We keep meeting labs that tune driver-assist sensors and stabilised cameras and have no way to replay a road on the bench. I want a small six-legged Stewart motion platform that does that, and that can also ride in a van and hold its deck level. Three labs will take one as soon as we can ship; after that I expect 30 a year. Build cost should stay near €10,000, without the cabinet.

It carries 30 kg. From mid-height the deck goes ±80 mm in surge, sway and heave and ±15° in roll, pitch and yaw, one at a time. It rises at 250 mm/s and accelerates at 4 m/s² with the payload on. Road ripple of 0.3 mm has to come through, not vanish in play. If power fails, the deck stays where it is. If software runs a leg to its end at full speed, nothing breaks. Two people carry it, so 36 kg at most, no more than 900 mm across and 520 mm high at rest. Labs and vans are dusty. Users should be able to swap a leg with hand tools.

Our bench and van plates take twelve M6 screws from below, on a 720 mm circle. Big payloads bolt down with eight M6 on a 130 mm circle, small ones with eight M5 on a 78 mm circle; give me eight of the small places, and at least 85 mm open in the middle for cables. The cabinet exists, levelling sensor included: six servo channels of 48 V and 100 W, plus 24 V, on leads with M15 hybrid connectors for 9 mm cable. A small turning and milling shop will make it, with three-axis machines and one fitter. There's no money for moulds or dies.

The designer's answer:

**What one leg has to push**

Payload, deck plate and upper joints come to about 40 kg. At mid-height the legs stand at 61°, so each carries 40 × 9.81 / 6 / 0.874 = 75 N at rest. Seen from above, the legs point in six directions 60° apart. With the load's centre near the deck's face, a surge of 4 m/s² therefore loads the aligned leg with 160 / (3 × 0.485) = 110 N more, 185 N in all. Tall payloads and the edge of the travel raise that; I estimate 290 N, still to be tested.

At the top of the heave the legs stand steeper, so 250 mm/s of deck needs 250 × 0.904 = 226 mm/s of leg.

**Screw legs or cranks**

Six rotary motors with cranks would sit lower. But 290 N on a 100 mm arm is 29 N m, which a 0.32 N m motor reaches only through about 90:1. Ten arc minutes of gear play at that arm is 0.3 mm, the whole ripple. Telescopic ball-screw legs avoid the reducer.

The motor could lie beside the screw, but that adds a belt or gears and makes the leg at least 40 + 36 = 76 mm wide. In line under the screw it fits a 61 mm sleeve. The leg is then 450.5 mm between joint centres when parked, and the deck 467 mm high.

**Where the joints stand**

The lower joints lie on a radius of 355 mm and the upper ones on 211 mm, in close pairs. The 60 mm forks clear each other by 14 mm below and 6 mm above. Heave sets the stroke: over ±80 mm the legs run from 5.0 to 144.5 mm. The buffers stand at -1 and +149, about one screw turn beyond.

The base is a ring, 800 outside, 552 inside and 12 thick. A full disc would add 7.8 kg and break the mass limit. Both plates are 6061 aluminium, 15.7 kg together before drilling; steel would make that about 46 kg. The deck is 15 mm thick, so payload threads 9 mm deep stay blind.

**Motor, screw and brake**

The cabinet's 100 W channel suits a stock 40 mm servo: 0.32 N m rated, 0.95 N m peak, 3,000 rpm. On a 12 x 5 ball screw it gives 2π × 0.9 × 0.32 / 0.005 = 361 N rated, 1,074 N peak and 250 mm/s. A 4 mm lead gives only 200 mm/s, and a 10 mm lead only 181 N. A plain trapezoidal screw at about 40% efficiency gives 160 N and wears into play. The rolled C7 screw, with a nut preloaded by oversize balls, serves the price better than a ground one.

A ball screw runs backward under load, so a spring-applied 0.32 N m brake sits on the screw's own shaft, where it holds even if the coupling slips. It holds 2π × 0.32 / (0.005 × 0.9) = 447 N, against an estimated 180 N in the worst leg.

Two preloaded angular-contact bearings, 8 x 22 x 7, take thrust both ways. They sit in an aluminium shoulder between motor sleeve and tube. A screwed cover clamps their outer rings whatever their width.

**Running into the end**

A TPU ring at each end of the stroke has about 1 kN/mm. I estimate 0.6 J in a leg at full speed. With the motor still pushing at peak, the ring stops it in 2.6 mm at 2.6 kN; the bearings should stand about 4.5 kN. Nothing else meets for 4 mm.

**Joints that swing far without play**

A rod end swings about 15°, which the deck's tilt alone can use up, and a parked leg already leans 34°. So each leg gets universal joints made of two forks and a cross: ±50° and ±42° at the foot, ±80° on both upper pivots. That covers any mix of legs fully in and fully out, by an estimated 1 mm at worst, so the buffers should remain the only hard stops.

Ears stand 40 mm apart. Hardened 8 mm pins of 16MnCr5 screw into a 42CrMo4 cross and run in PTFE-lined bushes sized in line to the pin. Selected shims remove end float. At peak thrust each pin takes 537 N, or 537 / (8 × 4.5) = 15 MPa on the bush. Its bending stress at the cross is 537 × 3.75 / 50 = 40 MPa. The shank's 5 mm neck is weaker: 275 to 310 MPa from tightening at 4 N m, against 420.

**A leg held by four long screws**

Four M4 x 100 screws run from the tail fork past the motor into the shoulder. At 2 N m each gives 2 / (0.2 × 0.004) = 2.5 kN, so 10 kN clamps the sleeve against 1.07 kN of pull. The tube carries no leg thrust, only side load and buffer blows, so a wall of 2.5 mm, thinned to 1.8 mm at the reliefs, is enough: a blow puts 2,600 / 193 = 13 MPa on it, against 240 for 6061-T6.

The rod is C45 tube, 25 mm with a 17 mm bore, hard chromed. It runs in a bronze nose bush behind a double-lip wiper. Air leaves through the rod and a porous disc in the rod fork, so dust isn't drawn past the bearings.

**Shapes for a lathe and a three-axis mill**

At 180 legs a year without moulds, almost everything starts as a turned profile. Fork ears are milled from the wall of the turned piece. Pilots that must agree are cut in one chucking. The plates are laser-cut blanks milled from both faces. Only the cable clamp, with its slanted trough, is sintered in nylon. All six legs use the same pieces.

**One cable for each leg**

Motor, encoder and brake leads join into one 9 mm harness with no connector inside the leg. It leaves at the sleeve's lower seam at 45°, gripped in rubber, crosses the ring's inner edge and lies in a slack bow that ends in the M15 plug. Absolute multi-turn encoders remove limit switches and their wiring.

**Building and swapping a leg**

The fitter builds each leg upward and downward from the shoulder: bearings, screw, cover, brake, coupling and motor; then sleeve, tail fork and cable clamp; then nut carrier, rod, tube, seal and rod fork. Feet are dowelled to the ring and screwed from below. The deck is screwed on from above. In service, two pins at each end free a leg with a 4 mm hexagon key, and the plate forks stay put as long as the same leg goes back. A new leg finds its zero by creeping onto both buffers.

**Check against the brief**

- Payload 30 kg: met for a centred load, with 75 N a leg at mid-height and an estimated 180 N in the worst leg, against 361 N rated. Off-centre loads are to be tested.
- ±80 mm and ±15°, one at a time: met; heave is the worst case, with legs at 5.0 to 144.5 mm. Combined moves get less.
- 250 mm/s upward: met, 276 mm/s at the top of the heave.
- 4 m/s²: to be tested; estimated 290 N against 361 N.
- 0.3 mm ripple: to be tested. Nut, bearings and pivots have no designed play. The rod isn't keyed, so each degree of twist moves it 5 / 360 = 0.014 mm, which the controller must correct.
- Deck stays up without power: to be tested; 447 N against about 180 N.
- Runaway leg: to be tested; 2.6 mm of the 4 mm available.
- Mass: met, about 32 kg of 36.
- Size: met, 800 mm across and 467 mm high at rest, against 900 and 520.
- Base and payload patterns: met, twelve M6 on 720 mm, eight M6 on 130, and eight places of eight M5 on 78. Middle opening: met, 98 mm against 85.
- Cabinet supply and connector: met, with 48 V, 100 W motors, 24 V brakes and M15 plugs. The buyer must still say whether it absorbs the 62 J of a loaded down stroke.
- Level deck in a van: to be tested; the platform relies on the cabinet's sensor.
- Dust: to be tested. The disc's 100 µm pores and the motor room's 3 mm drain let fine dust in, so the disc needs finer pores and the drain a filter.
- Leg swap: to be tested. Four pins and one key free a leg with the deck raised and propped, but the shims on the crosses were chosen for the old leg's forks, and a new leg may need others. So a spare leg comes with both its universal joints whole, shimmed by the fitter, and is changed at the plate forks' screws; the ring has to come off its bench to reach the lower ones.
- Shop limits: met; no moulds or dies. Laser cutting, hardening, grinding, coatings and nylon sintering are bought in.
- First units soon: no tooling to wait for; suppliers' delivery times must be asked.
- 30 a year: not shown; the one fitter's hours for a platform must be timed.
- €10,000: not costed; every piece has to be priced before release. The rolled screw, stock motors, common leg parts and lack of tooling serve it.

Weak spots still open: at the extreme mixes of strokes, the forks of an upper joint pass only about 1 mm apart by estimate. That gap must be worked out with the buffers squeezed by 2.6 mm, and the ears slimmed if it closes. With a leg fully out, its guides span just 48 mm, so the nose bush's side load needs a sum too. Choosing 48 shims takes the fitter's time. And the ring must be bolted down for every run, because the legs can push sideways harder than friction holds. Left loose, it could walk off a bench with its payload, so a sign on the ring says, and the manual must say, that all twelve M6 screws are tightened before the motors get power. The sign is a printed aluminium plate of 100 x 50 mm, glued on top between two pairs of feet, and no platform ships without both. Neither prevents a start with loose screws: that takes an interlock on the ring, which isn't in the model yet.

design.py (build123d, millimetres) builds the pieces and their assembly, and ends with product, the parts list, where each made piece names the folder of its shop programs. Its other words: bodies: what moves as one, the first standing still; joins: how the copies of a body hold; joints: a tree, each at 0 in the pose drawn; stops: copies that meet at the end of a range; loops: pins that close a linkage; couples: gears, screws, belts and cables; cables: drawn only; order: each copy with the way it comes from, and how far; show: about six seconds of the product at work; carries: the load of its use; yearly: how many are made in a year; spec: the ratings, loads, sizes and flows of such a product; drives: what moves each axis; tools: tool points with their payload; unit: two parts of one bought reducer or screw. Part 1 of 2:

FILE: design.py
"""Six-axis Stewart motion platform: a ring base and a round deck, joined by six inline ball-screw cylinders on universal joints."""

import math

from build123d import *


# ---------------------------------------------------------------- plates and joint centres
BASE_D, BASE_BORE, BASE_T = 800, 552, 12
TOP_D, TOP_BORE, TOP_T = 485, 98, 15
PLATE_EDGE = 0.5
FOOT_R, FOOT_SPREAD = 355, 6  # circle of the lower joints, and each one's angle from the middle of its pair
DECK_R, DECK_SPREAD = 211, 9  # the same for the upper joints
FRONT_PAIR = -90
PIVOT_H = 34  # from a plate's face to the joint's centre
LEG = 450.5  # between the joint centres, as the platform stands
STROKE = (-1, 149)  # from buffer to buffer; as it stands the platform is parked
MID_HEIGHT, TRAVEL, TILT = 86, 80, 15  # the deck works about this lift, so far each way; the legs then keep a screw's turn from their buffers
DECK_FORK_TURN = (90, 30, 30, 90, 90, 90)  # each deck fork's pins against the radius
TUBE_TURN = (5, -30, 10, 0, 0, 0)

PAYLOAD_LINE = 30  # the deck's hole pattern is mirrored about this direction
PAYLOAD_COUNT = 8
HUB_CIRCLE, HUB_THREAD = 130, 6
FIELD_CIRCLE, FIELD_THREAD = 78, 5
FIELD_PLACES = ((174.5, 26.5), (125, 65.5), (155, 109.5), (184, 148))  # radius, and angle to each side of the line
PAYLOAD_DEPTH = 9
ANCHOR_CIRCLE, ANCHOR_COUNT, ANCHOR_THREAD, ANCHOR_DEPTH = 720, 12, 6, 8  # blind, in the ring's underside: it is bolted to its bench or vehicle for a run
SIGN_L, SIGN_W, SIGN_T, SIGN_CORNER, SIGN_R, SIGN_ANGLE = 100, 50, 0.5, 3, 338, -30  # on the ring between two pairs of feet, to be read from outside

PITCH = {2: 0.4, 3: 0.5, 4: 0.7, 5: 0.8, 6: 1}
CLEAR = {3: 3.4, 4: 4.5, 5: 5.5}
FINE = 1  # pitch of the cylinder's turned threads
SLIP = 0.05  # off a spigot's diameter
LEAD_IN, EDGE = 0.5, 0.3

# ---------------------------------------------------------------- universal joints (z from the joint's centre, ears up, pins along x)
SWING = {"foot": 50, "tail": 42, "rod": 80, "deck": 80}  # each pivot to either side of the straight joint: the most that any mix of leg strokes asks
FORK_BORE = 39
FORK_REACH, ROD_REACH = 26, 28  # from the pins to the ring; the rod fork's windows are deeper, to pass the deck fork's ears
ROD_FLOOR, TAIL_FLOOR, FLOOR_CHAMFER = 32.5, 31, 4  # room for the other fork's ears
EAR_GAP = 40  # between the ears' inner faces, which are milled right down to the ring
EAR_HOLE = 12  # the recess in an ear's outer face
FOOT_D, FOOT_EAR, FOOT_ROOT, FOOT_EDGE = 60, 24, 10, 1  # outside, ear width, radius at the ear's root, chamfer round the sole
TAIL_EAR, TAIL_ROOT = 24, 8
ROD_FORK_D, ROD_EARS_D, ROD_EAR, ROD_ROOT, ROD_RING = 54, 53, 20, 6, 6
FORK_CIRCLE, FORK_SCREWS, FORK_THREAD = 48, 6, 5
FORK_SCREW_L, FORK_GRIP, FORK_CBORE = 12, 4.5, 9.5
FORK_TAP = FORK_SCREW_L - FORK_GRIP + 1.5 * PITCH[FORK_THREAD]
DOWEL_D, DOWEL_L, DOWEL_HOLE, DOWEL_LEAD = 4, 10, 5.5, 0.8
BUSH_D, BUSH_L, BUSH_FLANGE_D, BUSH_FLANGE_T, BUSH_PRESS, BUSH_LEAD = 10, 4.5, 15, 1, 0.04, 0.8  # ISO 3547 flanged bush 8 x 10 x 5.5, lined with PTFE
TRUNNION_D, TRUNNION_UNDER, TRUNNION_END = 8, 0.01, 25.5  # a mandrel sizes both bushes of a fork in line to the ground journal, so the pivots have no play
SHIM_D, SHIM_T = 14, 0.5  # chosen in steps of 0.01 for each fork, to nip the flanges by 0.01 to 0.02: no end float
SEAT_L, SHANK_THREAD, SHANK_PITCH, SHANK_L = 6, 6, 0.75, 8  # the cross's bored seat holds a trunnion square, and its shank draws it down on the floor
NECK_D, NECK_L, NECK_ROUND = 5, 2, 0.5  # the shank's relief: 275 to 310 MPa at 4 N m, against 420
KEY_AF, KEY_DEPTH, KEY_PILOT, KEY_DRILLED = 4, 3.5, 4.1, 5  # the trunnion's hexagon socket
CROSS_ARM, CROSS_ROUND, CROSS_CORNER = 12, 5, 3
CROSS_ARMS = (0, 90, 180, 270)
CROSS_REACH = EAR_GAP / 2 - BUSH_FLANGE_T - SHIM_T
JOURNAL_D, TRUNNION_L = TRUNNION_D - TRUNNION_UNDER, TRUNNION_END - CROSS_REACH

# ---------------------------------------------------------------- stations along a leg, from its lower joint centre
SLEEVE_AT, SHOULDER_AT, CONE_AT, TUBE_AT, TUBE_END, ROD_END = 35.5, 143, 157, 171.5, 401, 410
SLEEVE_SCREWS_AT, TUBE_SCREWS_AT, ROD_SCREWS_AT = 137.5, 177, 404.5
NOSE_SCREWS_AT = 396
MOTOR_AT, ADAPTER_TOP, BRAKE_AT, COVER_AT, BEARINGS_AT = 102.5, 119, 145, 160, 168.5
TIE_HEADS_AT, LOWER_BUFFER_AT, GREASE_AT = 30.5, 186, 205

# ---------------------------------------------------------------- cylinder
SLEEVE_D, SLEEVE_BORE, SLEEVE_SET, SLEEVE_SET_L, SLEEVE_SETS = 61, 55, 3, 4, 6
CONE_TIP, CONE_SEAT, CONE_PILOT, CONE_DEPTH, CONE_DRAW = 0.75, 3, 1.5, 2, 0.15  # these only clock the sleeve, and keep it on while the tail fork is off
TIE_THREAD, TIE_L, TIE_CIRCLE, TIE_CBORE = 4, 100, 48, 7.5  # tie screws clamp the sleeve between tail fork and shoulder with 10 kN, and clock the fork to the motor
TIE_SCREWS = (75, 105, 255, 285)
TUBE_D, TUBE_BORE, TUBE_SET, TUBE_SET_L, TUBE_SETS, ROD_SETS = 36, 31, 2, 3, 4, 3
TUBE_THREAD, TUBE_SEAT, COLLAR_T = 32, 32, 2  # shoulder and nose bush screw into the tube; the set screws only lock them
SLOT_W, SLOT_DEPTH = 3, 1  # for a face spanner, in nose bush and bearing cover
GREASE_D = 4  # on the tube's inner side; with the leg out, a grease needle reaches the screw
ROD_D, ROD_PLAY, ROD_BORE = 25, 0.08, 17
ROD_END_D, ROD_END_L, ROD_LEAD, ROD_AF = 24, 7, 15, 22  # the end is eased behind a lead-in of that angle, so the seal passes clear of its holes and spanner flats
AIR_D, AIR_AT, AIRWAY_D, TIP_AIR_D, TIP_AIR_CIRCLE = 4, 14.5, 9, 1.5, 12.6  # the screw's room breathes upward, through rod, tip bush and rod fork
HOLE_EDGE = 0.2  # the rod's cross holes are countersunk
RELIEF_W, RELIEF_OVER = 2, 0.4  # thread reliefs
TAIL_SPIGOT, TAIL_WELL, TAIL_WALL = 15, 38, 2.5
VENT_D = 3  # drains the motor's room
MARK_D, MARK_AT, MARK_DEPTH = 2.5, 17.5, 3  # a blind hole marks the outer ear
CABLE_D, CABLE_SLANT = 9, 45  # the harness leaves at the seam, on the leg's inner side
POWER_LEAD, ENCODER_LEAD, BRAKE_LEAD = 4.4, 3.2, 2  # they lay up to 7.6 under a jacket of 0.7
GRIP_D, GRIP_ENDS, COLLAR_ROOM = 11, (-5, 3), 13  # the way between tail fork and cable clamp, along the harness, and the room behind it
CABLE_SLEEVE_D, CABLE_SLEEVE_END, CABLE_COLLAR_D, CABLE_COLLAR_T = 11.6, 6, 12.8, 1.5  # the clamp squeezes the sleeve's wall by 23%, and its collar can't pull through
CLAMP_W, CLAMP_BACK, CLAMP_CORNER, CLAMP_PLAY, HOOD_D, HOOD_L, LEAD_WAY = 28, 24.5, 3, 0.2, 17, 11, 2  # the clamp fills a notch of the motor sleeve, and sits on a flat of the tail fork
CLAMP_THREAD, CLAMP_SCREW_L, CLAMP_GRIP, CLAMP_CBORE, CLAMP_SPAN, CLAMP_SCREWS_UP = 3, 8, 3, 6, 20, 6.5
SHOULDER_ROOM, BRAKE_PILOT, BEARING_LIP = 40, 3, 18
ACCESS_D, ACCESS_OFF = 3, 6.5  # key holes in line with the coupling's two clamp screws
ADAPTER_D, ADAPTER_PILOT, ADAPTER_CIRCLE, ADAPTER_SCREW_L, ADAPTER_CBORE, ADAPTER_SINK = 54.5, 2.5, 46, 20, 6, 3.5
ADAPTER_SCREWS = (22.5, 135, 202.5, 315)
NOTCH_W, NOTCH_R = 8, 16.5  # way for the brake's lead
COVER_THREAD, COVER_THREAD_L, COVER_TRAVEL = 25, 4.5, 1.5  # the cover is screwed in until it clamps the outer rings, whatever their width
COVER_BORE, COVER_LIP, COVER_LIP_T = 19, 16.5, 0.8  # room for the locknut's socket spanner, and the shaft seal's stop
SPACER_D, SPACER_T = 12, 4.5  # the shaft seal runs on it
STOP_D, STOP_T, STOP_PLAY = 10, 2, 0.1  # the coupling stops on this spacer, the brake's hub and the screw's step, 1 clear of the brake's body
CARRIER_D, CARRIER_FLANGE, CARRIER_SOCKET = 30, 2, 4
RINGS_AT = (3, 16)  # from the carrier's lower end
RING_D, RING_WALL, RING_W, RING_GAP = 30.8, 1.5, 6, 4  # the gap lets the air past
TIP_D, TIP_L = 16.6, 6
NOSE_GREASE = (26.5, 6, 8)  # grease groove in the nose bush, which lies wholly behind the seal
# A buffer of 1 kN/mm stops a leg from full speed (0.58 J) at peak thrust within 2.6 mm and under 3 kN; the screw's bearings bear 4.5 kN.
BUFFER_D, BUFFER_BORE, BUFFER_T, OVERRUN = 30, 25.4, 10, 4  # metal meets only this far past a buffer's face
ROD_NECK, ROD_PILOT, ROD_PILOT_L, ROD_GROOVE_D, ROD_GROOVE_W, ROD_THREAD, ROD_THREAD_L = 26, 18.5, 4, 16.5, 3, 18, 10

# ---------------------------------------------------------------- bought units
MOTOR_FRAME, MOTOR_CORNER, MOTOR_BODY, MOTOR_FLANGE = 40, 54, 50, 5  # 40 mm servo face: pilot 30, two M4 on a circle of 46
MOTOR_PILOT, MOTOR_PILOT_H, MOTOR_CIRCLE, MOTOR_THREAD, MOTOR_SCREW_L = 30, 2.5, 46, 4, 12
MOTOR_SCREWS = (45, 225)
SHAFT_D, SHAFT_L, SHAFT_FLAT_L, ROTOR_D = 8, 25, 20, 17  # that frame's stock shaft, with a flat
ENCODER_D, ENCODER_L = 36, 18
OUTLET_T, OUTLET_W, OUTLET_L, OUTLET_AT = 6, 10, 10, 12  # where the motor's and the encoder's lead leave, from the case's rear
COUPLING_D, COUPLING_L, COUPLING_HUB, COUPLING_BORED, HUB_PLAY = 20, 24, 7, 9, 0.02
BRAKE_D, BRAKE_T, BRAKE_HUB_SUNK, BRAKE_CIRCLE, BRAKE_SCREW_L = 39, 14, 1, 32, 20
BRAKE_SCREWS = (30, 150, 270)
DRIVE_THREAD = 3  # screws of brake and adapter
BEARING_BORE, BEARING_D, BEARING_W = 8, 22, 7
LIP_SEAL_D, LIP_SEAL_W = 18, 3
ROD_SEAL_D, ROD_SEAL_W, ROD_SEAL_PRESS, ROD_SEAL_LIP = 33, 4, 0.15, 24.2  # double-lip ring SD 25 x 33 x 4, flush in the tube's mouth
BREATHER_D, BREATHER_T, BREATHER_PRESS = 12, 3, 0.1  # the porous disc gives as it is pressed in
SCREW_D, SCREW_LEAD, DRIVE_END_D, DRIVE_FLAT, LOCKNUT_T = 12, 5, 6, 0.5, 4
NUT_D, NUT_L, NUT_THREAD, NUT_NOSE = 23, 26, 20, 10
NUT_AF, NUT_BARE = 19, 6  # its end stands out of the carrier, and has spanner flats
CLIP_GROOVE, CLIP_T = 6, 0.7
PLUG_D, PLUG_L = 19, 42
CABLE_CROSSINGS = ((-91, 20), (-82, 80), (29, 185), (41, 200), (142.5, -48), (159, -52))  # where each cable passes over the ring's inner edge, and its heading there
CROSSING_Z, CABLE_DIP = 17.5, 15  # its height and slope there
BOW_R, BOW_TURNS = 40, (120, -75, 90, 60, 90, 90)  # each cable then lies in a slack bow on the floor
MOTOR_TORQUE, MOTOR_PEAK, MOTOR_RPM, EFFICIENCY = 0.32, 0.95, 3000, 0.9

# ---------------------------------------------------------------- sizes that follow
STOP_AT = BRAKE_AT + BRAKE_HUB_SUNK - STOP_T
COUPLING_AT = STOP_AT - COUPLING_L
ACCESS_AT = (COUPLING_AT + COUPLING_HUB / 2, COUPLING_AT + COUPLING_L - COUPLING_HUB / 2)
BRAKE_SEAT, BEARINGS_TOP = BRAKE_AT + BRAKE_T, BEARINGS_AT + 2 * BEARING_W
COVER_L = BEARINGS_AT - COVER_AT
LIP_SEAL_AT = BEARINGS_AT - COVER_LIP_T - LIP_SEAL_W
CARRIER_AT = LOWER_BUFFER_AT + BUFFER_T - STROKE[0]
NUT_AT, NUT_SEAT = CARRIER_AT - NUT_BARE, NUT_L - NUT_BARE
CARRIER_L = NUT_SEAT + CARRIER_FLANGE + CARRIER_SOCKET
ROD_AT = NUT_AT + NUT_L + CARRIER_FLANGE
SCREW_TIP_AT = NUT_AT + NUT_L + NUT_NOSE + STROKE[1] + OVERRUN
SEAL_AT = TUBE_END - ROD_SEAL_W
SLEEVE_L, TUBE_L, ROD_L = SHOULDER_AT - SLEEVE_AT, TUBE_END - TUBE_AT, ROD_END - ROD_AT
UPPER_BUFFER_AT = CARRIER_AT + CARRIER_L + STROKE[1]
NOSE_AT = UPPER_BUFFER_AT + BUFFER_T
NOSE_L, ADAPTER_L = SEAL_AT - NOSE_AT, ADAPTER_TOP - MOTOR_AT
FOOT_ANGLES = [FRONT_PAIR + 120 * pair + side * FOOT_SPREAD for pair in range(3) for side in (-1, 1)]
DECK_ANGLES = [FRONT_PAIR + 120 * pair + side * (60 - DECK_SPREAD) for pair in range(3) for side in (-1, 1)]
LEG_RUN = math.sqrt(FOOT_R**2 + DECK_R**2 - 2 * FOOT_R * DECK_R * math.cos(math.radians(60 - DECK_SPREAD - FOOT_SPREAD)))
FOOT_Z = BASE_T + PIVOT_H
DECK_Z = FOOT_Z + math.sqrt(LEG**2 - LEG_RUN**2)
FORK_HOLES = [30 + 360 / FORK_SCREWS * k for k in range(FORK_SCREWS)]
SLEEVE_HOLES = [360 / SLEEVE_SETS * k for k in range(SLEEVE_SETS)]
TUBE_HOLES = [360 / TUBE_SETS * k for k in range(TUBE_SETS)]
TIP_AIR_HOLES = (0, 60, 120, 180, 240, 300)
ROD_HOLES = [360 / ROD_SETS * k for k in range(ROD_SETS)]
ROD_FLATS, AIR_HOLES = (90, 270), (0, 180)


def polar(radius, angle, z=0.0):
    return Vector(radius * math.cos(math.radians(angle)), radius * math.sin(math.radians(angle)), z)


def radial(radius, angle, z):
    """A place on a round wall, with z pointing outward."""
    return Plane(polar(radius, angle, z), x_dir=(0, 0, 1), z_dir=polar(1, angle)).location


def circle_of(diameter, angles, z=0.0, flip=False):
    return [Pos(polar(diameter / 2, angle, z)) * Rot(180 * flip, 0, 0) for angle in angles]


def tap_depth(screw_length, grip, thread, pitch=None):
    return screw_length - grip + 1.5 * (pitch or PITCH[thread])


def set_screw_groove(z, width):
    """Floor diameter and ends of the groove that the tube's flush set screws bear in."""
    return (TUBE_D - 2 * TUBE_SET_L, z - width / 2, z + width / 2)


BRAKE_TAP = tap_depth(BRAKE_SCREW_L, BRAKE_T, DRIVE_THREAD)
ADAPTER_TAP = tap_depth(ADAPTER_SCREW_L, ADAPTER_L - ADAPTER_SINK, DRIVE_THREAD)
MOTOR_TAP = tap_depth(MOTOR_SCREW_L, MOTOR_FLANGE, MOTOR_THREAD)
TIE_TAP = tap_depth(TIE_L, ADAPTER_TOP - TIE_HEADS_AT, TIE_THREAD)
SHANK_TAP = tap_depth(SHANK_L, 0, SHANK_THREAD, SHANK_PITCH)
ANCHOR_HOLES = [360 / ANCHOR_COUNT * (k + 0.5) for k in range(ANCHOR_COUNT)]
PAYLOAD_HOLES = [PAYLOAD_LINE + 360 / PAYLOAD_COUNT * k for k in range(PAYLOAD_COUNT)]
FIELD_MIDDLES = [polar(radius, PAYLOAD_LINE + side * angle) for radius, angle in FIELD_PLACES for side in (-1, 1)]
FOOT_SEATS = [(polar(FOOT_R, angle), angle + 90) for angle in FOOT_ANGLES]  # a fork's middle, and the way its pins point
DECK_SEATS = [(polar(DECK_R, angle), angle + turn) for angle, turn in zip(DECK_ANGLES, DECK_FORK_TURN)]
CABLE_MOUTH = Plane((SLEEVE_D / 2, 0, -SLEEVE_AT), x_dir=(0, 1, 0), z_dir=(math.cos(math.radians(CABLE_SLANT)), 0, math.sin(math.radians(CABLE_SLANT))))  # in the tail fork: z outward, y toward its bed
JACKET_END = GRIP_ENDS[0] - CABLE_COLLAR_T
CLAMP_SCREWS = [Pos(0, side * CLAMP_SPAN / 2, 0) * radial(CLAMP_BACK, 0, -SLEEVE_AT - CLAMP_SCREWS_UP) for side in (-1, 1)]  # on the tail fork's flat
CLAMP_WALL = CLAMP_BACK - math.sqrt(TAIL_WELL**2 - (CLAMP_SPAN + CLAMP_THREAD) ** 2) / 2


# ---------------------------------------------------------------- turned profiles: (diameter, z, chamfer), z rising; grooves: (floor diameter, from, to)
def ear_tip(diameter, ear):
    """The ears' ends taper, so that they swing into the other fork's bore."""
    return [(diameter, 0), (diameter - 1.5, ear / 4), (diameter - 5, ear / 2)]


def fork_room(ear, floor):
    return [(0, -floor), (FORK_BORE - 2 * FLOOR_CHAMFER, -floor), (FORK_BORE, FLOOR_CHAMFER - floor), (FORK_BORE, ear / 2)]


def plain(diameter, start, end, chamfer=EDGE):
    return [(diameter, start, chamfer), (diameter, end, chamfer)]


PLATE_FORK_OUT = [(FOOT_D, -PIVOT_H, FOOT_EDGE), *ear_tip(FOOT_D, FOOT_EAR)]
PLATE_FORK_IN = [(FORK_BORE, -PIVOT_H, LEAD_IN), (FORK_BORE, FOOT_EAR / 2)]

TAIL_END = -SLEEVE_AT - TAIL_SPIGOT
TAIL_OUT = [(SLEEVE_BORE - SLIP, TAIL_END, 1), (SLEEVE_BORE - SLIP, -SLEEVE_AT), (SLEEVE_D, -SLEEVE_AT, EDGE), *ear_tip(SLEEVE_D, TAIL_EAR)]
TAIL_IN = [(0, TAIL_END), *fork_room(TAIL_EAR, TAIL_FLOOR)]
TAIL_ROOM = [(TAIL_WELL + 2 * LEAD_IN, TAIL_END), (TAIL_WELL, TAIL_END + LEAD_IN), (TAIL_WELL, -TAIL_FLOOR - TAIL_WALL)]  # the encoder reaches into it

ROD_FACE = ROD_END - LEG
ROD_GROOVE = (ROD_GROOVE_D, ROD_FACE - ROD_PILOT_L - ROD_GROOVE_W, ROD_FACE - ROD_PILOT_L)
ROD_FORK_END = ROD_GROOVE[1] - ROD_THREAD_L
ROD_FORK_OUT = [(ROD_THREAD, ROD_FORK_END, 0.7), (ROD_THREAD, ROD_GROOVE[2]), (ROD_PILOT - SLIP, ROD_GROOVE[2] + LEAD_IN), (ROD_PILOT - SLIP, ROD_FACE), (ROD_NECK, ROD_FACE),
                (ROD_FORK_D, -ROD_FLOOR), (ROD_FORK_D, ROD_RING - ROD_FLOOR), (ROD_EARS_D, ROD_RING - ROD_FLOOR), *ear_tip(ROD_EARS_D, ROD_EAR)]
ROD_FORK_IN = [(0, ROD_FORK_END), *fork_room(ROD_EAR, ROD_FLOOR)]
BREATHER_SEAT = [(BREATHER_D - BREATHER_PRESS, -ROD_FLOOR - BREATHER_T), (BREATHER_D - BREATHER_PRESS, -ROD_FLOOR - EDGE), (BREATHER_D - BREATHER_PRESS + 2 * EDGE, -ROD_FLOOR)]

BUSH_OUT = [(BUSH_FLANGE_D, -BUSH_FLANGE_T, EDGE), (BUSH_FLANGE_D, 0), (BUSH_D + BUSH_PRESS, 0), (BUSH_D + BUSH_PRESS, BUSH_L, EDGE)]
BUSH_IN = [(JOURNAL_D, -BUSH_FLANGE_T, BUSH_LEAD), (JOURNAL_D, BUSH_L, EDGE)]

SHANK_END = -SEAT_L - SHANK_L
TRUNNION_OUT = [(SHANK_THREAD, SHANK_END, 0.6), (SHANK_THREAD, -SEAT_L), *plain(JOURNAL_D, -SEAT_L, TRUNNION_L)]
TRUNNION_RELIEF = (NECK_D, -SEAT_L - NECK_L, -SEAT_L)

SLEEVE_OUT, SLEEVE_IN = plain(SLEEVE_D, 0, SLEEVE_L), plain(SLEEVE_BORE, 0, SLEEVE_L, LEAD_IN)

SHOULDER_FOOT, SHOULDER_TOP = ADAPTER_TOP - SHOULDER_AT, LOWER_BUFFER_AT - SHOULDER_AT
SHOULDER_OUT = [(SLEEVE_BORE - SLIP, SHOULDER_FOOT, LEAD_IN), (SLEEVE_BORE - SLIP, 0), (SLEEVE_D, 0, EDGE), (SLEEVE_D, CONE_AT - SHOULDER_AT),
                (TUBE_D, TUBE_AT - SHOULDER_AT), (TUBE_SEAT - SLIP, TUBE_AT - SHOULDER_AT), (TUBE_SEAT - SLIP, SHOULDER_TOP, 0.7)]
BRAKE_FACE, COVER_ROOM = BRAKE_SEAT - SHOULDER_AT, COVER_AT + COVER_THREAD_L + COVER_TRAVEL - SHOULDER_AT
SHOULDER_IN = [(SHOULDER_ROOM, SHOULDER_FOOT, LEAD_IN), (SHOULDER_ROOM, BRAKE_FACE - BRAKE_PILOT - LEAD_IN), (BRAKE_D, BRAKE_FACE - BRAKE_PILOT), (BRAKE_D, BRAKE_FACE),
               (COVER_THREAD, BRAKE_FACE, EDGE), (COVER_THREAD, COVER_ROOM), (BEARING_D, COVER_ROOM, LEAD_IN),
               (BEARING_D, BEARINGS_TOP - SHOULDER_AT), (BEARING_LIP, BEARINGS_TOP - SHOULDER_AT), (BEARING_LIP, SHOULDER_TOP, EDGE)]
SHOULDER_RELIEF = (COVER_THREAD + RELIEF_OVER, COVER_ROOM - RELIEF_W, COVER_ROOM)
SHOULDER_GROOVE = set_screw_groove(TUBE_SCREWS_AT - SHOULDER_AT, 3)
CONE_SEATS_AT = SLEEVE_SCREWS_AT + CONE_DRAW - SHOULDER_AT

ADAPTER_OUT = [*plain(ADAPTER_D, 0, ADAPTER_L), (SHOULDER_ROOM - SLIP, ADAPTER_L), (SHOULDER_ROOM - SLIP, ADAPTER_L + ADAPTER_PILOT, LEAD_IN)]
ADAPTER_IN = plain(MOTOR_PILOT, 0, ADAPTER_L + ADAPTER_PILOT, LEAD_IN)

COVER_OUT = [*plain(COVER_THREAD, 0, COVER_THREAD_L, 0.7), (BEARING_D - SLIP, COVER_THREAD_L), (BEARING_D - SLIP, COVER_L, EDGE)]
COVER_IN = [(COVER_BORE, 0, EDGE), (COVER_BORE, LIP_SEAL_AT - COVER_AT - 1), (LIP_SEAL_D, LIP_SEAL_AT - COVER_AT), (LIP_SEAL_D, COVER_L - COVER_LIP_T), *plain(COVER_LIP, COVER_L - COVER_LIP_T, COVER_L, 0)]

SPACER_OUT, SPACER_IN = [(SPACER_D, 0), (SPACER_D, SPACER_T, LEAD_IN)], plain(BEARING_BORE + SLIP, 0, SPACER_T, 0)

NOSE_GROOVE = set_screw_groove(NOSE_SCREWS_AT - NOSE_AT, 3)  # open toward the seal
COLLAR_AT = NOSE_GROOVE[1] - COLLAR_T
NOSE_OUT = [(TUBE_SEAT - SLIP, 0, 0.7), (TUBE_SEAT - SLIP, COLLAR_AT), (ROD_SEAL_D - SLIP, COLLAR_AT), (ROD_SEAL_D - SLIP, NOSE_GROOVE[1], 0.2), (NOSE_GROOVE[0], NOSE_GROOVE[1]), (NOSE_GROOVE[0], NOSE_L, 0.2)]
NOSE_IN = plain(ROD_D, 0, NOSE_L)
NOSE_RELIEF = (TUBE_THREAD - 1.5 * FINE, COLLAR_AT - RELIEF_W, COLLAR_AT)

TUBE_THREADS = [(SHOULDER_AT + SHOULDER_GROOVE[2] - TUBE_AT, LOWER_BUFFER_AT + 0.5 - TUBE_AT), (NOSE_AT - 0.5 - TUBE_AT, NOSE_AT + COLLAR_AT - TUBE_AT)]
TUBE_RELIEFS = [(TUBE_THREAD + RELIEF_OVER, TUBE_THREADS[0][1], TUBE_THREADS[0][1] + RELIEF_W), (TUBE_THREAD + RELIEF_OVER, UPPER_BUFFER_AT - TUBE_AT, TUBE_THREADS[1][0])]  # the upper buffer bulges into the second
TUBE_OUT = plain(TUBE_D, 0, TUBE_L)


def tube_inside(lower, upper):
    """Seats at both mouths; the running bore lies between these stations."""
    ledge = TUBE_THREADS[1][1]
    threaded = [(TUBE_BORE, upper), (TUBE_SEAT, upper), (TUBE_SEAT, ledge)] if upper < ledge else [(TUBE_BORE, ledge)]
    return [(TUBE_SEAT, 0, LEAD_IN), (TUBE_SEAT, lower), (TUBE_BORE, lower), *threaded, (ROD_SEAL_D, ledge), (ROD_SEAL_D, TUBE_L, LEAD_IN)]


ROD_SOCKET, ROD_EASED = ROD_L - ROD_PILOT_L - ROD_GROOVE_W, ROD_L - ROD_END_L
ROD_GROUND = ROD_EASED - (ROD_D - ROD_PLAY - ROD_END_D) / 2 / math.tan(math.radians(ROD_LEAD))
ROD_THREADS = [(0, NUT_NOSE - 1), (ROD_SOCKET - ROD_THREAD_L - 1, ROD_SOCKET)]
ROD_RELIEFS = [(NUT_THREAD + RELIEF_OVER, ROD_THREADS[0][1], ROD_THREADS[0][1] + RELIEF_W), (ROD_THREAD + RELIEF_OVER, ROD_THREADS[1][0] - RELIEF_W, ROD_THREADS[1][0])]
ROD_OUT = [(ROD_D - ROD_PLAY, 0, LEAD_IN), (ROD_D - ROD_PLAY, ROD_GROUND), (ROD_END_D, ROD_EASED), (ROD_END_D, ROD_L, EDGE)]
ROD_NUT_END = [(NUT_THREAD, 0, EDGE), (NUT_THREAD, ROD_RELIEFS[0][2]), (ROD_BORE, ROD_RELIEFS[0][2], LEAD_IN)]
ROD_FORK_SEAT = [(ROD_PILOT, ROD_SOCKET), (ROD_PILOT, ROD_L, EDGE)]
ROD_IN = [*ROD_NUT_END, (ROD_BORE, ROD_THREADS[1][0]), (ROD_THREAD, ROD_THREADS[1][0]), (ROD_THREAD, ROD_SOCKET), *ROD_FORK_SEAT]

CARRIER_OUT = plain(CARRIER_D, 0, CARRIER_L)
CARRIER_IN = [(NUT_D + 0.1, 0, LEAD_IN), (NUT_D + 0.1, NUT_SEAT), (NUT_THREAD + 0.2, NUT_SEAT), (NUT_THREAD + 0.2, NUT_SEAT + CARRIER_FLANGE), (ROD_D, NUT_SEAT + CARRIER_FLANGE), (ROD_D, CARRIER_L, EDGE)]
CARRIER_GROOVES = [(RING_D - 2 * RING_WALL, z - 0.1, z + RING_W + 0.1) for z in RINGS_AT]

BUFFER_OUT, BUFFER_IN = plain(BUFFER_D, 0, BUFFER_T, 0), plain(BUFFER_BORE, 0, BUFFER_T, 0)
RING_OUT, RING_IN = plain(RING_D, 0, RING_W), plain(RING_D - 2 * RING_WALL, 0, RING_W)
TIP_OUT, TIP_IN = plain(TIP_D, 0, TIP_L, LEAD_IN), plain(BEARING_BORE + 0.1, 0, TIP_L)


# ---------------------------------------------------------------- sketches and features that several pieces share
def chamfered(corners):
    """The (radius, z) points of a closed profile, with its chamfers cut."""
    spots = [Vector(corner[0] / 2, corner[1]) for corner in corners]
    points = []
    for k, corner in enumerate(corners):
        size = corner[2] if len(corner) > 2 else 0
        ends = [spots[k] + (spots[(k + way) % len(spots)] - spots[k]).normalized() * size for way in (-1, 1)] if size else [spots[k]]
        points += [(end.X, end.Y) for end in ends]
    return points


def half_section(outside, inside=None):
    """The sketch that a turned piece is revolved from."""
    inside = inside or [(0, outside[0][1]), (0, outside[-1][1])]
    points = chamfered(outside + inside[::-1])
    with BuildSketch(Plane.XZ, mode=Mode.PRIVATE) as section:
        Polygon(*points, align=None)
    return section.sketch


def groove_section(groove, mouth):
    floor, start, end = groove
    return half_section(plain(max(floor, mouth), start, end, 0), plain(min(floor, mouth), start, end, 0))


def blind_hole(thread, depth):
    """A tapped hole under its mouth: the thread, the core hole past it, and the drill's point."""
    core, drilled = thread - PITCH[thread], depth + 1.5 * PITCH[thread]
    return half_section([(core, -drilled), (core, -depth), (thread, -depth), (thread, 0)], [(0, -drilled - core / 2 / math.tan(math.radians(70))), (0, 0)])


def dowel_hole():
    core, drilled = DOWEL_D - 0.2, DOWEL_HOLE + 1
    return half_section([(core, -drilled), (core, -DOWEL_HOLE), (DOWEL_D, -DOWEL_HOLE), (DOWEL_D, -DOWEL_LEAD), (DOWEL_D + 2 * DOWEL_LEAD, 0)], [(0, -drilled - core / 2 / math.tan(math.radians(70))), (0, 0)])


def seat(diameter, depth, lead=EDGE):
    """A flat-bottomed bore under its mouth, with its lead-in."""
    return half_section([(diameter, -depth), (diameter, -lead), (diameter + 2 * lead, 0)])


def bore(section, places):
    """Cuts the hole of that half section at each place."""
    cutter = revolve(section, Axis.Z, mode=Mode.PRIVATE)
    with Locations(*places):
        add(cutter, mode=Mode.SUBTRACT)


def wall_holes(diameter, outside, depth, angles, z):
    bore(half_section(plain(diameter, -depth, 1, 0)), [radial(outside / 2, angle, z) for angle in angles])


def sunk_holes(diameter, outside, depth, angles, z):
    bore(seat(diameter, depth, HOLE_EDGE), [radial(outside / 2, angle, z) for angle in angles])


def cut_flats(across, angles, start, end):
    with Locations(*[radial(across / 2, angle, (start + end) / 2) for angle in angles]):
        Box(end - start, SLEEVE_D, across, align=(Align.CENTER, Align.CENTER, Align.MIN), mode=Mode.SUBTRACT)


def cut_cable_way(side):
    """Half of the harness's way, open toward the other half: side -1 is the tail fork's bed, and 1 the clamp's."""
    for width, way in ((GRIP_D, 1), (COLLAR_ROOM, -1)):
        with BuildSketch(CABLE_MOUTH.offset(GRIP_ENDS[0]), mode=Mode.PRIVATE) as trough:
            with Locations((0, side * width)):
                SlotCenterToCenter(2 * width, width, rotation=90)
        extrude(trough.sketch, way * 2 * GRIP_D, mode=Mode.SUBTRACT)


def clamp_outline(plane, grown):
    """Seen from outside, with the seam at the origin: the cable clamp, or the motor sleeve's notch for it."""
    with BuildSketch(plane, mode=Mode.PRIVATE) as outline:
        Rectangle(CLAMP_W + 2 * grown, TAIL_SPIGOT + grown, align=(Align.CENTER, Align.MIN))
        fillet(outline.vertices().group_by(Axis.Y)[-1], CLAMP_CORNER + grown)
    return outline.sketch


def cone_seat():
    point = CONE_PILOT / 2 / math.tan(math.radians(59))
    return half_section([(CONE_PILOT, -CONE_DEPTH), (CONE_PILOT, (CONE_PILOT - CONE_SEAT) / 2), (CONE_SEAT + 2, 1)], [(0, -CONE_DEPTH - point), (0, 1)])


def ear_waste(ear, root, reach):
    """Seen along the pins: all that is milled away above a fork's ring."""
    with BuildSketch(Plane.YZ, mode=Mode.PRIVATE) as waste:
        with Locations((0, -reach)):
            Rectangle(2 * SLEEVE_D, 2 * reach, align=(Align.CENTER, Align.MIN))
            Rectangle(ear, reach, align=(Align.CENTER, Align.MIN), mode=Mode.SUBTRACT)
        fillet([v for v in waste.vertices() if abs(v.X) < ear and v.Y < -1], root)
        Circle(ear / 2, mode=Mode.SUBTRACT)
    return waste.sketch


def cut_ears(ear, root, reach):
    extrude(ear_waste(ear, root, reach), SLEEVE_D / 2 + 1, both=True, mode=Mode.SUBTRACT)
    Box(EAR_GAP, SLEEVE_D, 2 * reach, mode=Mode.SUBTRACT)
    bore(seat(BUSH_D, BUSH_L + 1, BUSH_LEAD), [radial(-EAR_GAP / 2, angle, 0) for angle in (0, 180)])  # the bushes enter from between the ears
    bore(half_section(plain(EAR_HOLE, 0, EAR_HOLE, 0)), [radial(EAR_GAP / 2 + BUSH_L, angle, 0) for angle in (0, 180)])


def cut_spanner_slots(z):
    with Locations((0, 0, z)):
        Box(TUBE_D, SLOT_W, 2 * SLOT_DEPTH, mode=Mode.SUBTRACT)


def seat_holes(seats, angles):
    return [middle + polar(FORK_CIRCLE / 2, turn + angle) for middle, turn in seats for angle in angles]


def fork_screw_hole(thickness):
    return half_section([(CLEAR[FORK_THREAD], -thickness), (CLEAR[FORK_THREAD], FORK_GRIP - thickness), (FORK_CBORE, FORK_GRIP - thickness), (FORK_CBORE, 0)])


def turned(outside, inside=None):
    with BuildPart() as piece:
        revolve(half_section(outside, inside), Axis.Z)
    return piece.part


# ---------------------------------------------------------------- made pieces
def make_base_ring():
    with BuildPart() as ring:
        with BuildSketch():
            Circle(BASE_D / 2)
            Circle(BASE_BORE / 2, mode=Mode.SUBTRACT)
        extrude(amount=BASE_T)
        chamfer(ring.edges().filter_by(GeomType.CIRCLE), PLATE_EDGE)
        bore(fork_screw_hole(BASE_T), [Pos(spot) * Rot(180, 0, 0) for spot in seat_holes(FOOT_SEATS, FORK_HOLES)])  # from below
        bore(dowel_hole(), [Pos(0, 0, BASE_T) * Pos(spot) for spot in seat_holes(FOOT_SEATS, (0, 180))])
        bore(blind_hole(ANCHOR_THREAD, ANCHOR_DEPTH), circle_of(ANCHOR_CIRCLE, ANCHOR_HOLES, flip=True))
    return ring.part


def make_top_plate():
    with BuildPart() as plate:
        with BuildSketch():
            Circle(TOP_D / 2)
            Circle(TOP_BORE / 2, mode=Mode.SUBTRACT)
        extrude(amount=TOP_T)
        chamfer(plate.edges().filter_by(GeomType.CIRCLE), PLATE_EDGE)
        bore(fork_screw_hole(TOP_T), [Pos(0, 0, TOP_T) * Pos(spot) for spot in seat_holes(DECK_SEATS, FORK_HOLES)])
        bore(dowel_hole(), [Pos(spot) * Rot(180, 0, 0) for spot in seat_holes(DECK_SEATS, (0, 180))])
        bore(blind_hole(HUB_THREAD, PAYLOAD_DEPTH), circle_of(HUB_CIRCLE, PAYLOAD_HOLES, TOP_T))
        bore(blind_hole(FIELD_THREAD, PAYLOAD_DEPTH), [Pos(middle) * place for middle in FIELD_MIDDLES for place in circle_of(FIELD_CIRCLE, PAYLOAD_HOLES, TOP_T)])
    return plate.part


def make_plate_fork():
    with BuildPart() as fork:
        revolve(half_section(PLATE_FORK_OUT, PLATE_FORK_IN), Axis.Z)
        cut_ears(FOOT_EAR, FOOT_ROOT, FORK_REACH)
        bore(blind_hole(FORK_THREAD, FORK_TAP), circle_of(FORK_CIRCLE, FORK_HOLES, -PIVOT_H, flip=True))  # they come through the ring
        bore(dowel_hole(), circle_of(FORK_CIRCLE, (0, 180), -PIVOT_H, flip=True))
    return fork.part


def make_tail_fork():
    with BuildPart() as fork:
        revolve(half_section(TAIL_OUT, TAIL_IN), Axis.Z)
        revolve(half_section(TAIL_ROOM), Axis.Z, mode=Mode.SUBTRACT)
        Hole(VENT_D / 2)
        cut_ears(TAIL_EAR, TAIL_ROOT, FORK_REACH)
        with Locations(*circle_of(TIE_CIRCLE, TIE_SCREWS, -FORK_REACH)):
            CounterBoreHole(CLEAR[TIE_THREAD] / 2, TIE_CBORE / 2, TIE_HEADS_AT - FORK_REACH)
        cut_flats(2 * CLAMP_BACK, [0], TAIL_END, -SLEEVE_AT)
        bore(half_section(plain(CLAMP_THREAD, -CLAMP_WALL, 0, 0)), CLAMP_SCREWS)
        cut_cable_way(-1)
        wall_holes(MARK_D, SLEEVE_D, MARK_DEPTH, [180], -MARK_AT)
    return fork.part


def make_cable_clamp():
    """In the tail fork's coordinates: a flush plate, with a hood that presses the harness into the fork's bed."""
    with BuildPart() as clamp:
        extrude(clamp_outline(Plane((CLAMP_BACK, 0, -SLEEVE_AT), x_dir=(0, -1, 0), z_dir=(1, 0, 0)), 0), SLEEVE_D / 2)
        Cylinder(SLEEVE_D / 2, -2 * TAIL_END, mode=Mode.INTERSECT)
        with BuildSketch(CABLE_MOUTH.offset(GRIP_ENDS[1])):
            Circle(HOOD_D / 2)
            Rectangle(HOOD_D, HOOD_D, align=(Align.CENTER, Align.MIN), mode=Mode.SUBTRACT)
        extrude(amount=-HOOD_L)
        chamfer(clamp.faces().filter_by(GeomType.PLANE).sort_by(Axis((0, 0, 0), CABLE_MOUTH.z_dir))[-1].edges().filter_by(GeomType.CIRCLE), 1.5)
        cut_cable_way(1)
        with Locations((CLAMP_BACK, 0, TAIL_END)):
            Box(2 * LEAD_WAY, GRIP_D, TAIL_SPIGOT, mode=Mode.SUBTRACT)
        bore(half_section([(CLEAR[CLAMP_THREAD], -1), (CLEAR[CLAMP_THREAD], CLAMP_GRIP), (CLAMP_CBORE, CLAMP_GRIP), (CLAMP_CBORE, HOOD_D)]), CLAMP_SCREWS)
        with Locations((0, 0, -SLEEVE_AT - CLAMP_PLAY)):
            Cylinder(SLEEVE_D / 2 + CLAMP_PLAY, TAIL_SPIGOT, align=(Align.CENTER, Align.CENTER, Align.MIN), mode=Mode.SUBTRACT)
    return clamp.part


def make_rod_fork():
    with BuildPart() as fork:
        revolve(half_section(ROD_FORK_OUT, ROD_FORK_IN), Axis.Z)
        revolve(groove_section(ROD_GROOVE, ROD_NECK), Axis.Z, mode=Mode.SUBTRACT)
        cut_ears(ROD_EAR, ROD_ROOT, ROD_REACH)
        Hole(AIRWAY_D / 2)
        revolve(half_section(BREATHER_SEAT), Axis.Z, mode=Mode.SUBTRACT)
    return fork.part


def make_cross():
    with BuildPart() as cross:
        with BuildSketch() as outline:
            Rectangle(2 * CROSS_REACH, CROSS_ARM)
            Rectangle(CROSS_ARM, 2 * CROSS_REACH)
            fillet(outline.vertices().sort_by_distance((0, 0, 0))[:4], CROSS_CORNER)
        extrude(amount=CROSS_ARM / 2, both=True)
        rims = cross.faces().sort_by(Axis.Z)[0].edges() + cross.faces().sort_by(Axis.Z)[-1].edges()
        fillet([edge for edge in rims if max(abs(edge.center().X), abs(edge.center().Y)) < CROSS_REACH - 1], CROSS_ROUND)
        ends = [face for axis in (Axis.X, Axis.Y) for face in (cross.faces().sort_by(axis)[0], cross.faces().sort_by(axis)[-1])]
        chamfer([edge for face in ends for edge in face.edges()], EDGE)
        bore(seat(TRUNNION_D, SEAT_L), [radial(CROSS_REACH, angle, 0) for angle in CROSS_ARMS])
        bore(half_section(plain(SHANK_THREAD, -SHANK_TAP, 0, 0)), [radial(CROSS_REACH - SEAT_L, angle, 0) for angle in CROSS_ARMS])
        bore(half_section(plain(SHANK_THREAD - SHANK_PITCH, -CROSS_REACH, CROSS_REACH, 0)), [radial(0, angle, 0) for angle in CROSS_ARMS[:2]])
    return cross.part


def make_trunnion_pin():
    with BuildPart() as pin:
        revolve(half_section(TRUNNION_OUT), Axis.Z)
        neck = groove_section(TRUNNION_RELIEF, TRUNNION_D + 1).face()
        revolve(neck.fillet_2d(NECK_ROUND, neck.vertices().group_by(Axis.X)[0]), Axis.Z, mode=Mode.SUBTRACT)
        bore(half_section(plain(KEY_PILOT, -KEY_DRILLED, 0, 0), [(0, -KEY_DRILLED - KEY_PILOT / 2 / math.tan(math.radians(70))), (0, 0)]), [Pos(0, 0, TRUNNION_L)])
        with BuildSketch(Plane.XY.offset(TRUNNION_L)):
            RegularPolygon(KEY_AF / 2, 6, major_radius=False)
        extrude(amount=-KEY_DEPTH, mode=Mode.SUBTRACT)
    return pin.part


def make_motor_sleeve():
    with BuildPart() as sleeve:
        revolve(half_section(SLEEVE_OUT, SLEEVE_IN), Axis.Z)
        extrude(clamp_outline(Plane.YZ, CLAMP_PLAY), SLEEVE_D, mode=Mode.SUBTRACT)
        wall_holes(SLEEVE_SET, SLEEVE_D, SLEEVE_SET_L, SLEEVE_HOLES, SLEEVE_SCREWS_AT - SLEEVE_AT)
    return sleeve.part


def make_shoulder():
    with BuildPart() as shoulder:
        revolve(half_section(SHOULDER_OUT, SHOULDER_IN), Axis.Z)
        revolve(groove_section(SHOULDER_GROOVE, TUBE_D), Axis.Z, mode=Mode.SUBTRACT)
        revolve(groove_section(SHOULDER_RELIEF, COVER_THREAD - 1), Axis.Z, mode=Mode.SUBTRACT)
        bore(cone_seat(), [radial((SLEEVE_BORE - SLIP) / 2, angle, CONE_SEATS_AT) for angle in SLEEVE_HOLES])
        bore(blind_hole(DRIVE_THREAD, BRAKE_TAP), circle_of(BRAKE_CIRCLE, BRAKE_SCREWS, BRAKE_FACE, flip=True))
        bore(blind_hole(DRIVE_THREAD, ADAPTER_TAP), circle_of(ADAPTER_CIRCLE, ADAPTER_SCREWS, SHOULDER_FOOT, flip=True))
        bore(blind_hole(TIE_THREAD, TIE_TAP), circle_of(TIE_CIRCLE, TIE_SCREWS, SHOULDER_FOOT, flip=True))
        bore(half_section(plain(ACCESS_D, -SHOULDER_ROOM / 2, 1, 0)), [Pos(0, ACCESS_OFF, 0) * radial(SLEEVE_BORE / 2, 180, z - SHOULDER_AT) for z in ACCESS_AT])
    return shoulder.part


def make_motor_adapter():
    with BuildPart() as adapter:
        revolve(half_section(ADAPTER_OUT, ADAPTER_IN), Axis.Z)
        with Locations(*circle_of(ADAPTER_CIRCLE, ADAPTER_SCREWS, flip=True)):
            CounterBoreHole(CLEAR[DRIVE_THREAD] / 2, ADAPTER_CBORE / 2, ADAPTER_SINK)
        bore(blind_hole(MOTOR_THREAD, MOTOR_TAP), circle_of(MOTOR_CIRCLE, MOTOR_SCREWS, flip=True))
        bore(seat(CLEAR[TIE_THREAD], ADAPTER_L), circle_of(TIE_CIRCLE, TIE_SCREWS, flip=True))
        with BuildSketch():
            with Locations((NOTCH_R + ADAPTER_D / 4, 0)):
                SlotOverall(ADAPTER_D / 2, NOTCH_W)
        extrude(amount=ADAPTER_L + ADAPTER_PILOT, mode=Mode.SUBTRACT)
    return adapter.part


def make_bearing_cover():
    with BuildPart() as cover:
        revolve(half_section(COVER_OUT, COVER_IN), Axis.Z)
        cut_spanner_slots(0)
    return cover.part


def make_bearing_spacer():
    return turned(SPACER_OUT, SPACER_IN)


def make_outer_tube():
    with BuildPart() as tube:
        revolve(half_section(TUBE_OUT, tube_inside(TUBE_THREADS[0][1], TUBE_THREADS[1][0])), Axis.Z)
        for relief in TUBE_RELIEFS:
            revolve(groove_section(relief, TUBE_BORE - 1), Axis.Z, mode=Mode.SUBTRACT)
        for station in (TUBE_SCREWS_AT, NOSE_SCREWS_AT):
            wall_holes(TUBE_SET, TUBE_D, TUBE_SET_L, TUBE_HOLES, station - TUBE_AT)
        wall_holes(GREASE_D, TUBE_D, GREASE_D, [0], GREASE_AT - TUBE_AT)
    return tube.part


def make_nose_bush():
    with BuildPart() as bush:
        revolve(half_section(NOSE_OUT, NOSE_IN), Axis.Z)
        revolve(groove_section(NOSE_RELIEF, TUBE_D), Axis.Z, mode=Mode.SUBTRACT)
        revolve(groove_section(NOSE_GREASE, ROD_D - 1), Axis.Z, mode=Mode.SUBTRACT)
        cut_spanner_slots(NOSE_L)
    return bush.part

def make_rod():
    with BuildPart() as rod:
        revolve(half_section(ROD_OUT, ROD_IN), Axis.Z)
        for relief in ROD_RELIEFS:
            revolve(groove_section(relief, ROD_BORE - 1), Axis.Z, mode=Mode.SUBTRACT)
        cut_flats(ROD_AF, ROD_FLATS, ROD_EASED, ROD_L)
        sunk_holes(TUBE_SET, ROD_END_D, TUBE_SET_L + 1, ROD_HOLES, ROD_SCREWS_AT - ROD_AT)
        sunk_holes(AIR_D, ROD_D, AIR_D + 1, AIR_HOLES, AIR_AT)
    return rod.part


def make_nut_carrier():
    with BuildPart() as carrier:
        revolve(half_section(CARRIER_OUT, CARRIER_IN), Axis.Z)
        for groove in CARRIER_GROOVES:
            revolve(groove_section(groove, TUBE_D), Axis.Z, mode=Mode.SUBTRACT)
    return carrier.part


def make_guide_ring():
    with BuildPart() as ring:
        revolve(half_section(RING_OUT, RING_IN), Axis.Z)
        Box(RING_GAP, RING_D, RING_W, align=(Align.CENTER, Align.MIN, Align.MIN), mode=Mode.SUBTRACT)
    return ring.part


def make_tip_bush():
    with BuildPart() as bush:
        revolve(half_section(TIP_OUT, TIP_IN), Axis.Z)
        with Locations(*circle_of(TIP_AIR_CIRCLE, TIP_AIR_HOLES, TIP_L)):
            Hole(TIP_AIR_D / 2)
    return bush.part


def make_buffer():
    return turned(BUFFER_OUT, BUFFER_IN)  # polyurethane of 95 Shore A


# ---------------------------------------------------------------- bought pieces
def make_fork_bush():
    """Its bore is drawn as sized."""
    return turned(BUSH_OUT, BUSH_IN)


def make_cross_shim():
    """DIN 988."""
    return turned(plain(SHIM_D, 0, SHIM_T, 0), plain(TRUNNION_D + 0.1, 0, SHIM_T, 0))


def flat_waste(diameter, end, length, lead):
    """Seen from the side: what a drive flat takes off a shaft from its end, with the lead-in there; a negative lead flares it, for a hub's bore."""
    flat, way = diameter / 2 - DRIVE_FLAT, math.copysign(1, length)
    with BuildSketch(Plane.XZ, mode=Mode.PRIVATE) as waste:
        Polygon((flat - lead, end), (flat, end + way * abs(lead)), (flat, end + length), (diameter, end + length), (diameter, end), align=None)
    return waste.sketch


def hub_bore(shaft):
    with BuildPart(mode=Mode.PRIVATE) as hole:
        revolve(seat(shaft + HUB_PLAY, COUPLING_BORED, LEAD_IN), Axis.Z)
        extrude(flat_waste(shaft + HUB_PLAY, 0, -COUPLING_BORED, -LEAD_IN), shaft, both=True, mode=Mode.SUBTRACT)
    return hole.part


def rotor_profile(play):
    core = ROTOR_D + 10 * play
    return [(SHAFT_D + play, 2 - MOTOR_BODY - play), (SHAFT_D + play, 8 - MOTOR_BODY - play), (core, 8 - MOTOR_BODY - play), (core, play - 8), (SHAFT_D + play, play - 8), (SHAFT_D + play, SHAFT_L, LEAD_IN)]


def make_motor_case():
    with BuildPart() as case:
        with BuildSketch():
            Rectangle(MOTOR_FRAME, MOTOR_FRAME)
            Circle(MOTOR_CORNER / 2, mode=Mode.INTERSECT)
        extrude(amount=-MOTOR_BODY)
        revolve(half_section([(MOTOR_PILOT - 0.02, 0), (MOTOR_PILOT - 0.02, MOTOR_PILOT_H, EDGE)]), Axis.Z)
        with BuildSketch(Plane.XY.offset(-MOTOR_FLANGE)):
            with PolarLocations(MOTOR_CIRCLE / 2 + 4, 4, MOTOR_SCREWS[0]):
                SlotOverall(16, 8)
        extrude(amount=-MOTOR_BODY, mode=Mode.SUBTRACT)
        with Locations(*circle_of(MOTOR_CIRCLE, MOTOR_SCREWS)):
            Hole(CLEAR[MOTOR_THREAD] / 2)
        with Locations((MOTOR_FRAME / 2, 0, OUTLET_AT - MOTOR_BODY)):
            Box(OUTLET_T, OUTLET_W, OUTLET_L, align=(Align.MIN, Align.CENTER, Align.MIN))
        revolve(half_section(rotor_profile(0.06)), Axis.Z, mode=Mode.SUBTRACT)
    return case.part


def make_motor_rotor():
    with BuildPart() as rotor:
        revolve(half_section(rotor_profile(0)), Axis.Z)
        extrude(flat_waste(SHAFT_D, SHAFT_L, -SHAFT_FLAT_L, LEAD_IN), SHAFT_D, both=True, mode=Mode.SUBTRACT)
    return rotor.part


def make_encoder():
    return turned([(ENCODER_D, -ENCODER_L, 1), (ENCODER_D, 0)])


def make_coupling():
    """Two clamp hubs, each with a flat in its bore, and the spider between their jaws."""
    middle = COUPLING_L - COUPLING_HUB
    with BuildPart() as coupling:
        revolve(half_section([*plain(COUPLING_D, 0, COUPLING_HUB), *plain(COUPLING_D - 1, COUPLING_HUB, middle, 0), *plain(COUPLING_D, middle, COUPLING_L)]), Axis.Z)
        add(Rot(180, 0, 0) * hub_bore(SHAFT_D), mode=Mode.SUBTRACT)
        add(Pos(0, 0, COUPLING_L) * hub_bore(DRIVE_END_D), mode=Mode.SUBTRACT)
    return coupling.part


def make_coupling_spacer():
    return turned(plain(STOP_D, 0, STOP_T), plain(DRIVE_END_D + STOP_PLAY, 0, STOP_T))


def brake_disc_profile(play):
    return [(11 + play, BRAKE_HUB_SUNK - play), (11 + play, 9 - play), (27 + play, 9 - play), (27 + play, 11 + play), (11 + play, 11 + play), (11 + play, BRAKE_T - BRAKE_HUB_SUNK + play)]


def make_brake_coil():
    with BuildPart() as coil:
        revolve(half_section(plain(BRAKE_D - SLIP, 0, BRAKE_T, LEAD_IN), plain(11.3, 0, BRAKE_T, 0)), Axis.Z)
        revolve(half_section(brake_disc_profile(0.15)), Axis.Z, mode=Mode.SUBTRACT)
        with Locations(*circle_of(BRAKE_CIRCLE, BRAKE_SCREWS, BRAKE_T)):
            Hole(CLEAR[DRIVE_THREAD] / 2)
    return coil.part


def drive_flat(diameter):
    with BuildSketch(mode=Mode.PRIVATE) as shape:
        Circle(diameter / 2)
        with Locations((diameter / 2 - DRIVE_FLAT, 0)):
            Rectangle(diameter, diameter, align=(Align.MIN, Align.CENTER), mode=Mode.SUBTRACT)
    return shape.sketch


def make_brake_disc():
    with BuildPart() as disc:
        revolve(half_section(brake_disc_profile(0)), Axis.Z)
        extrude(drive_flat(DRIVE_END_D + HUB_PLAY), BRAKE_T, mode=Mode.SUBTRACT)
    return disc.part


def make_bearing_outer():
    race = BEARING_D - 4.4
    return turned(plain(BEARING_D, 0, BEARING_W), [(race, 0), (race, 1.5), (12.5, 1.5), (12.5, BEARING_W - 1.5), (race, BEARING_W - 1.5), (race, BEARING_W)])


def make_bearing_inner():
    return turned(plain(12.4, 0, BEARING_W, 0), plain(BEARING_BORE, 0, BEARING_W))


SCREW_JOURNAL, SCREW_END = BRAKE_SEAT - BRAKE_HUB_SUNK - BEARINGS_TOP, STOP_AT - COUPLING_HUB - BEARINGS_TOP
SCREW_L = SCREW_TIP_AT - BEARINGS_TOP
CLIP_AT = SCREW_L + TIP_L + 0.1


def make_ball_screw():
    with BuildPart() as screw:
        revolve(half_section([(DRIVE_END_D, SCREW_END, LEAD_IN), (DRIVE_END_D, SCREW_JOURNAL), (BEARING_BORE, SCREW_JOURNAL, LEAD_IN), (BEARING_BORE, 0),
                              *plain(SCREW_D, 0, SCREW_L), (BEARING_BORE, SCREW_L), (BEARING_BORE, CLIP_AT + 3, LEAD_IN)]), Axis.Z)
        revolve(groove_section((CLIP_GROOVE, CLIP_AT, CLIP_AT + CLIP_T + 0.05), SCREW_D), Axis.Z, mode=Mode.SUBTRACT)
        extrude(flat_waste(DRIVE_END_D, SCREW_END, SCREW_JOURNAL - SCREW_END, LEAD_IN), SCREW_D, both=True, mode=Mode.SUBTRACT)
    return screw.part


def make_ball_nut():
    with BuildPart() as nut:
        revolve(half_section([*plain(NUT_D, 0, NUT_L), (NUT_THREAD, NUT_L), (NUT_THREAD, NUT_L + NUT_NOSE, 0.7)], plain(SCREW_D + 0.1, 0, NUT_L + NUT_NOSE, 0)), Axis.Z)
        cut_flats(NUT_AF, ROD_FLATS, 0, NUT_BARE)
    return nut.part


def make_shaft_seal():
    """Its lip faces the bearings, and is drawn pressed onto the spacer."""
    lip = SPACER_D - 0.2
    return turned([(LIP_SEAL_D, 0), (LIP_SEAL_D, LIP_SEAL_W, EDGE)],
                  [(SPACER_D + 1.5, 0), (lip, 2), (lip + 1.2, 2.6), (lip + 3, 1), (LIP_SEAL_D - 2, 1), (LIP_SEAL_D - 2, LIP_SEAL_W)])


def make_breather():
    return turned(plain(BREATHER_D, 0, BREATHER_T))


def make_grease_plug():
    """It ends inside the tube's wall, clear of the guide rings."""
    return turned([(GREASE_D + 0.6, -2, LEAD_IN), (GREASE_D + 0.6, 0), (GREASE_D + 2, 0), (GREASE_D + 2, 0.8, EDGE)])


def make_rod_seal():
    """The outer lip scrapes the rod, and the inner one keeps the grease in; both are drawn pressed onto it."""
    lip, heel, top = ROD_SEAL_LIP, ROD_SEAL_D - 4, ROD_SEAL_W
    return turned([(ROD_SEAL_D + ROD_SEAL_PRESS, 0, LEAD_IN), (ROD_SEAL_D + ROD_SEAL_PRESS, top)],
                  [(heel, 0), (heel, 1.8), (lip + 1.2, 0.4), (lip, 0.8), (lip + 2.5, 2.2), (lip, top - 0.8), (lip + 0.6, top - 0.4), (heel, top)])


def make_cable_sleeve():
    """Collar, grip and a tapered tail that eases the bend."""
    return turned([*plain(CABLE_COLLAR_D, JACKET_END, GRIP_ENDS[0], 0), *plain(CABLE_SLEEVE_D, *GRIP_ENDS, 0), (CABLE_D + 1.5, CABLE_SLEEVE_END)], plain(CABLE_D, JACKET_END, CABLE_SLEEVE_END, 0))


def make_plug():
    """From the cable: clamp nut, body, locking ring, and the keyed mouth with four power and six signal pins."""
    floor = PLUG_L - 8
    with BuildPart() as plug:
        revolve(half_section([(CABLE_D + 3.5, 0, LEAD_IN), (15, 5), (15, 11), (17, 11, LEAD_IN), (17, 28), *plain(PLUG_D, 28, PLUG_L, 1)], [(0, 0), (0, floor), (15, floor), (15, PLUG_L)]), Axis.Z)
        with BuildSketch(Plane.XY.offset(floor)):
            with PolarLocations(2.5, 4):
                Circle(0.5)
            with PolarLocations(5.5, 6):
                Circle(0.3)
            with Locations((0, 7.5)):
                Rectangle(2, 2)
        extrude(amount=6)
    return plug.part


def make_warning_sign():
    with BuildPart() as sign:
        with BuildSketch():
            RectangleRounded(SIGN_L, SIGN_W, SIGN_CORNER)
        extrude(amount=SIGN_T)
    return sign.part


def make_cap_screw(thread, length):
    """ISO 4762."""
    head, key = {3: (5.5, 2.5), 4: (7, 3), 5: (8.5, 4)}[thread]
    with BuildPart() as screw:
        revolve(half_section([(thread, -length, 0.12 * thread), (thread, 0), (head, 0), (head, thread, 0.08 * thread)]), Axis.Z)
        with BuildSketch(Plane.XY.offset(thread)):
            RegularPolygon(key / 2, 6, major_radius=False)
        extrude(amount=-0.55 * thread, mode=Mode.SUBTRACT)
    return screw.part
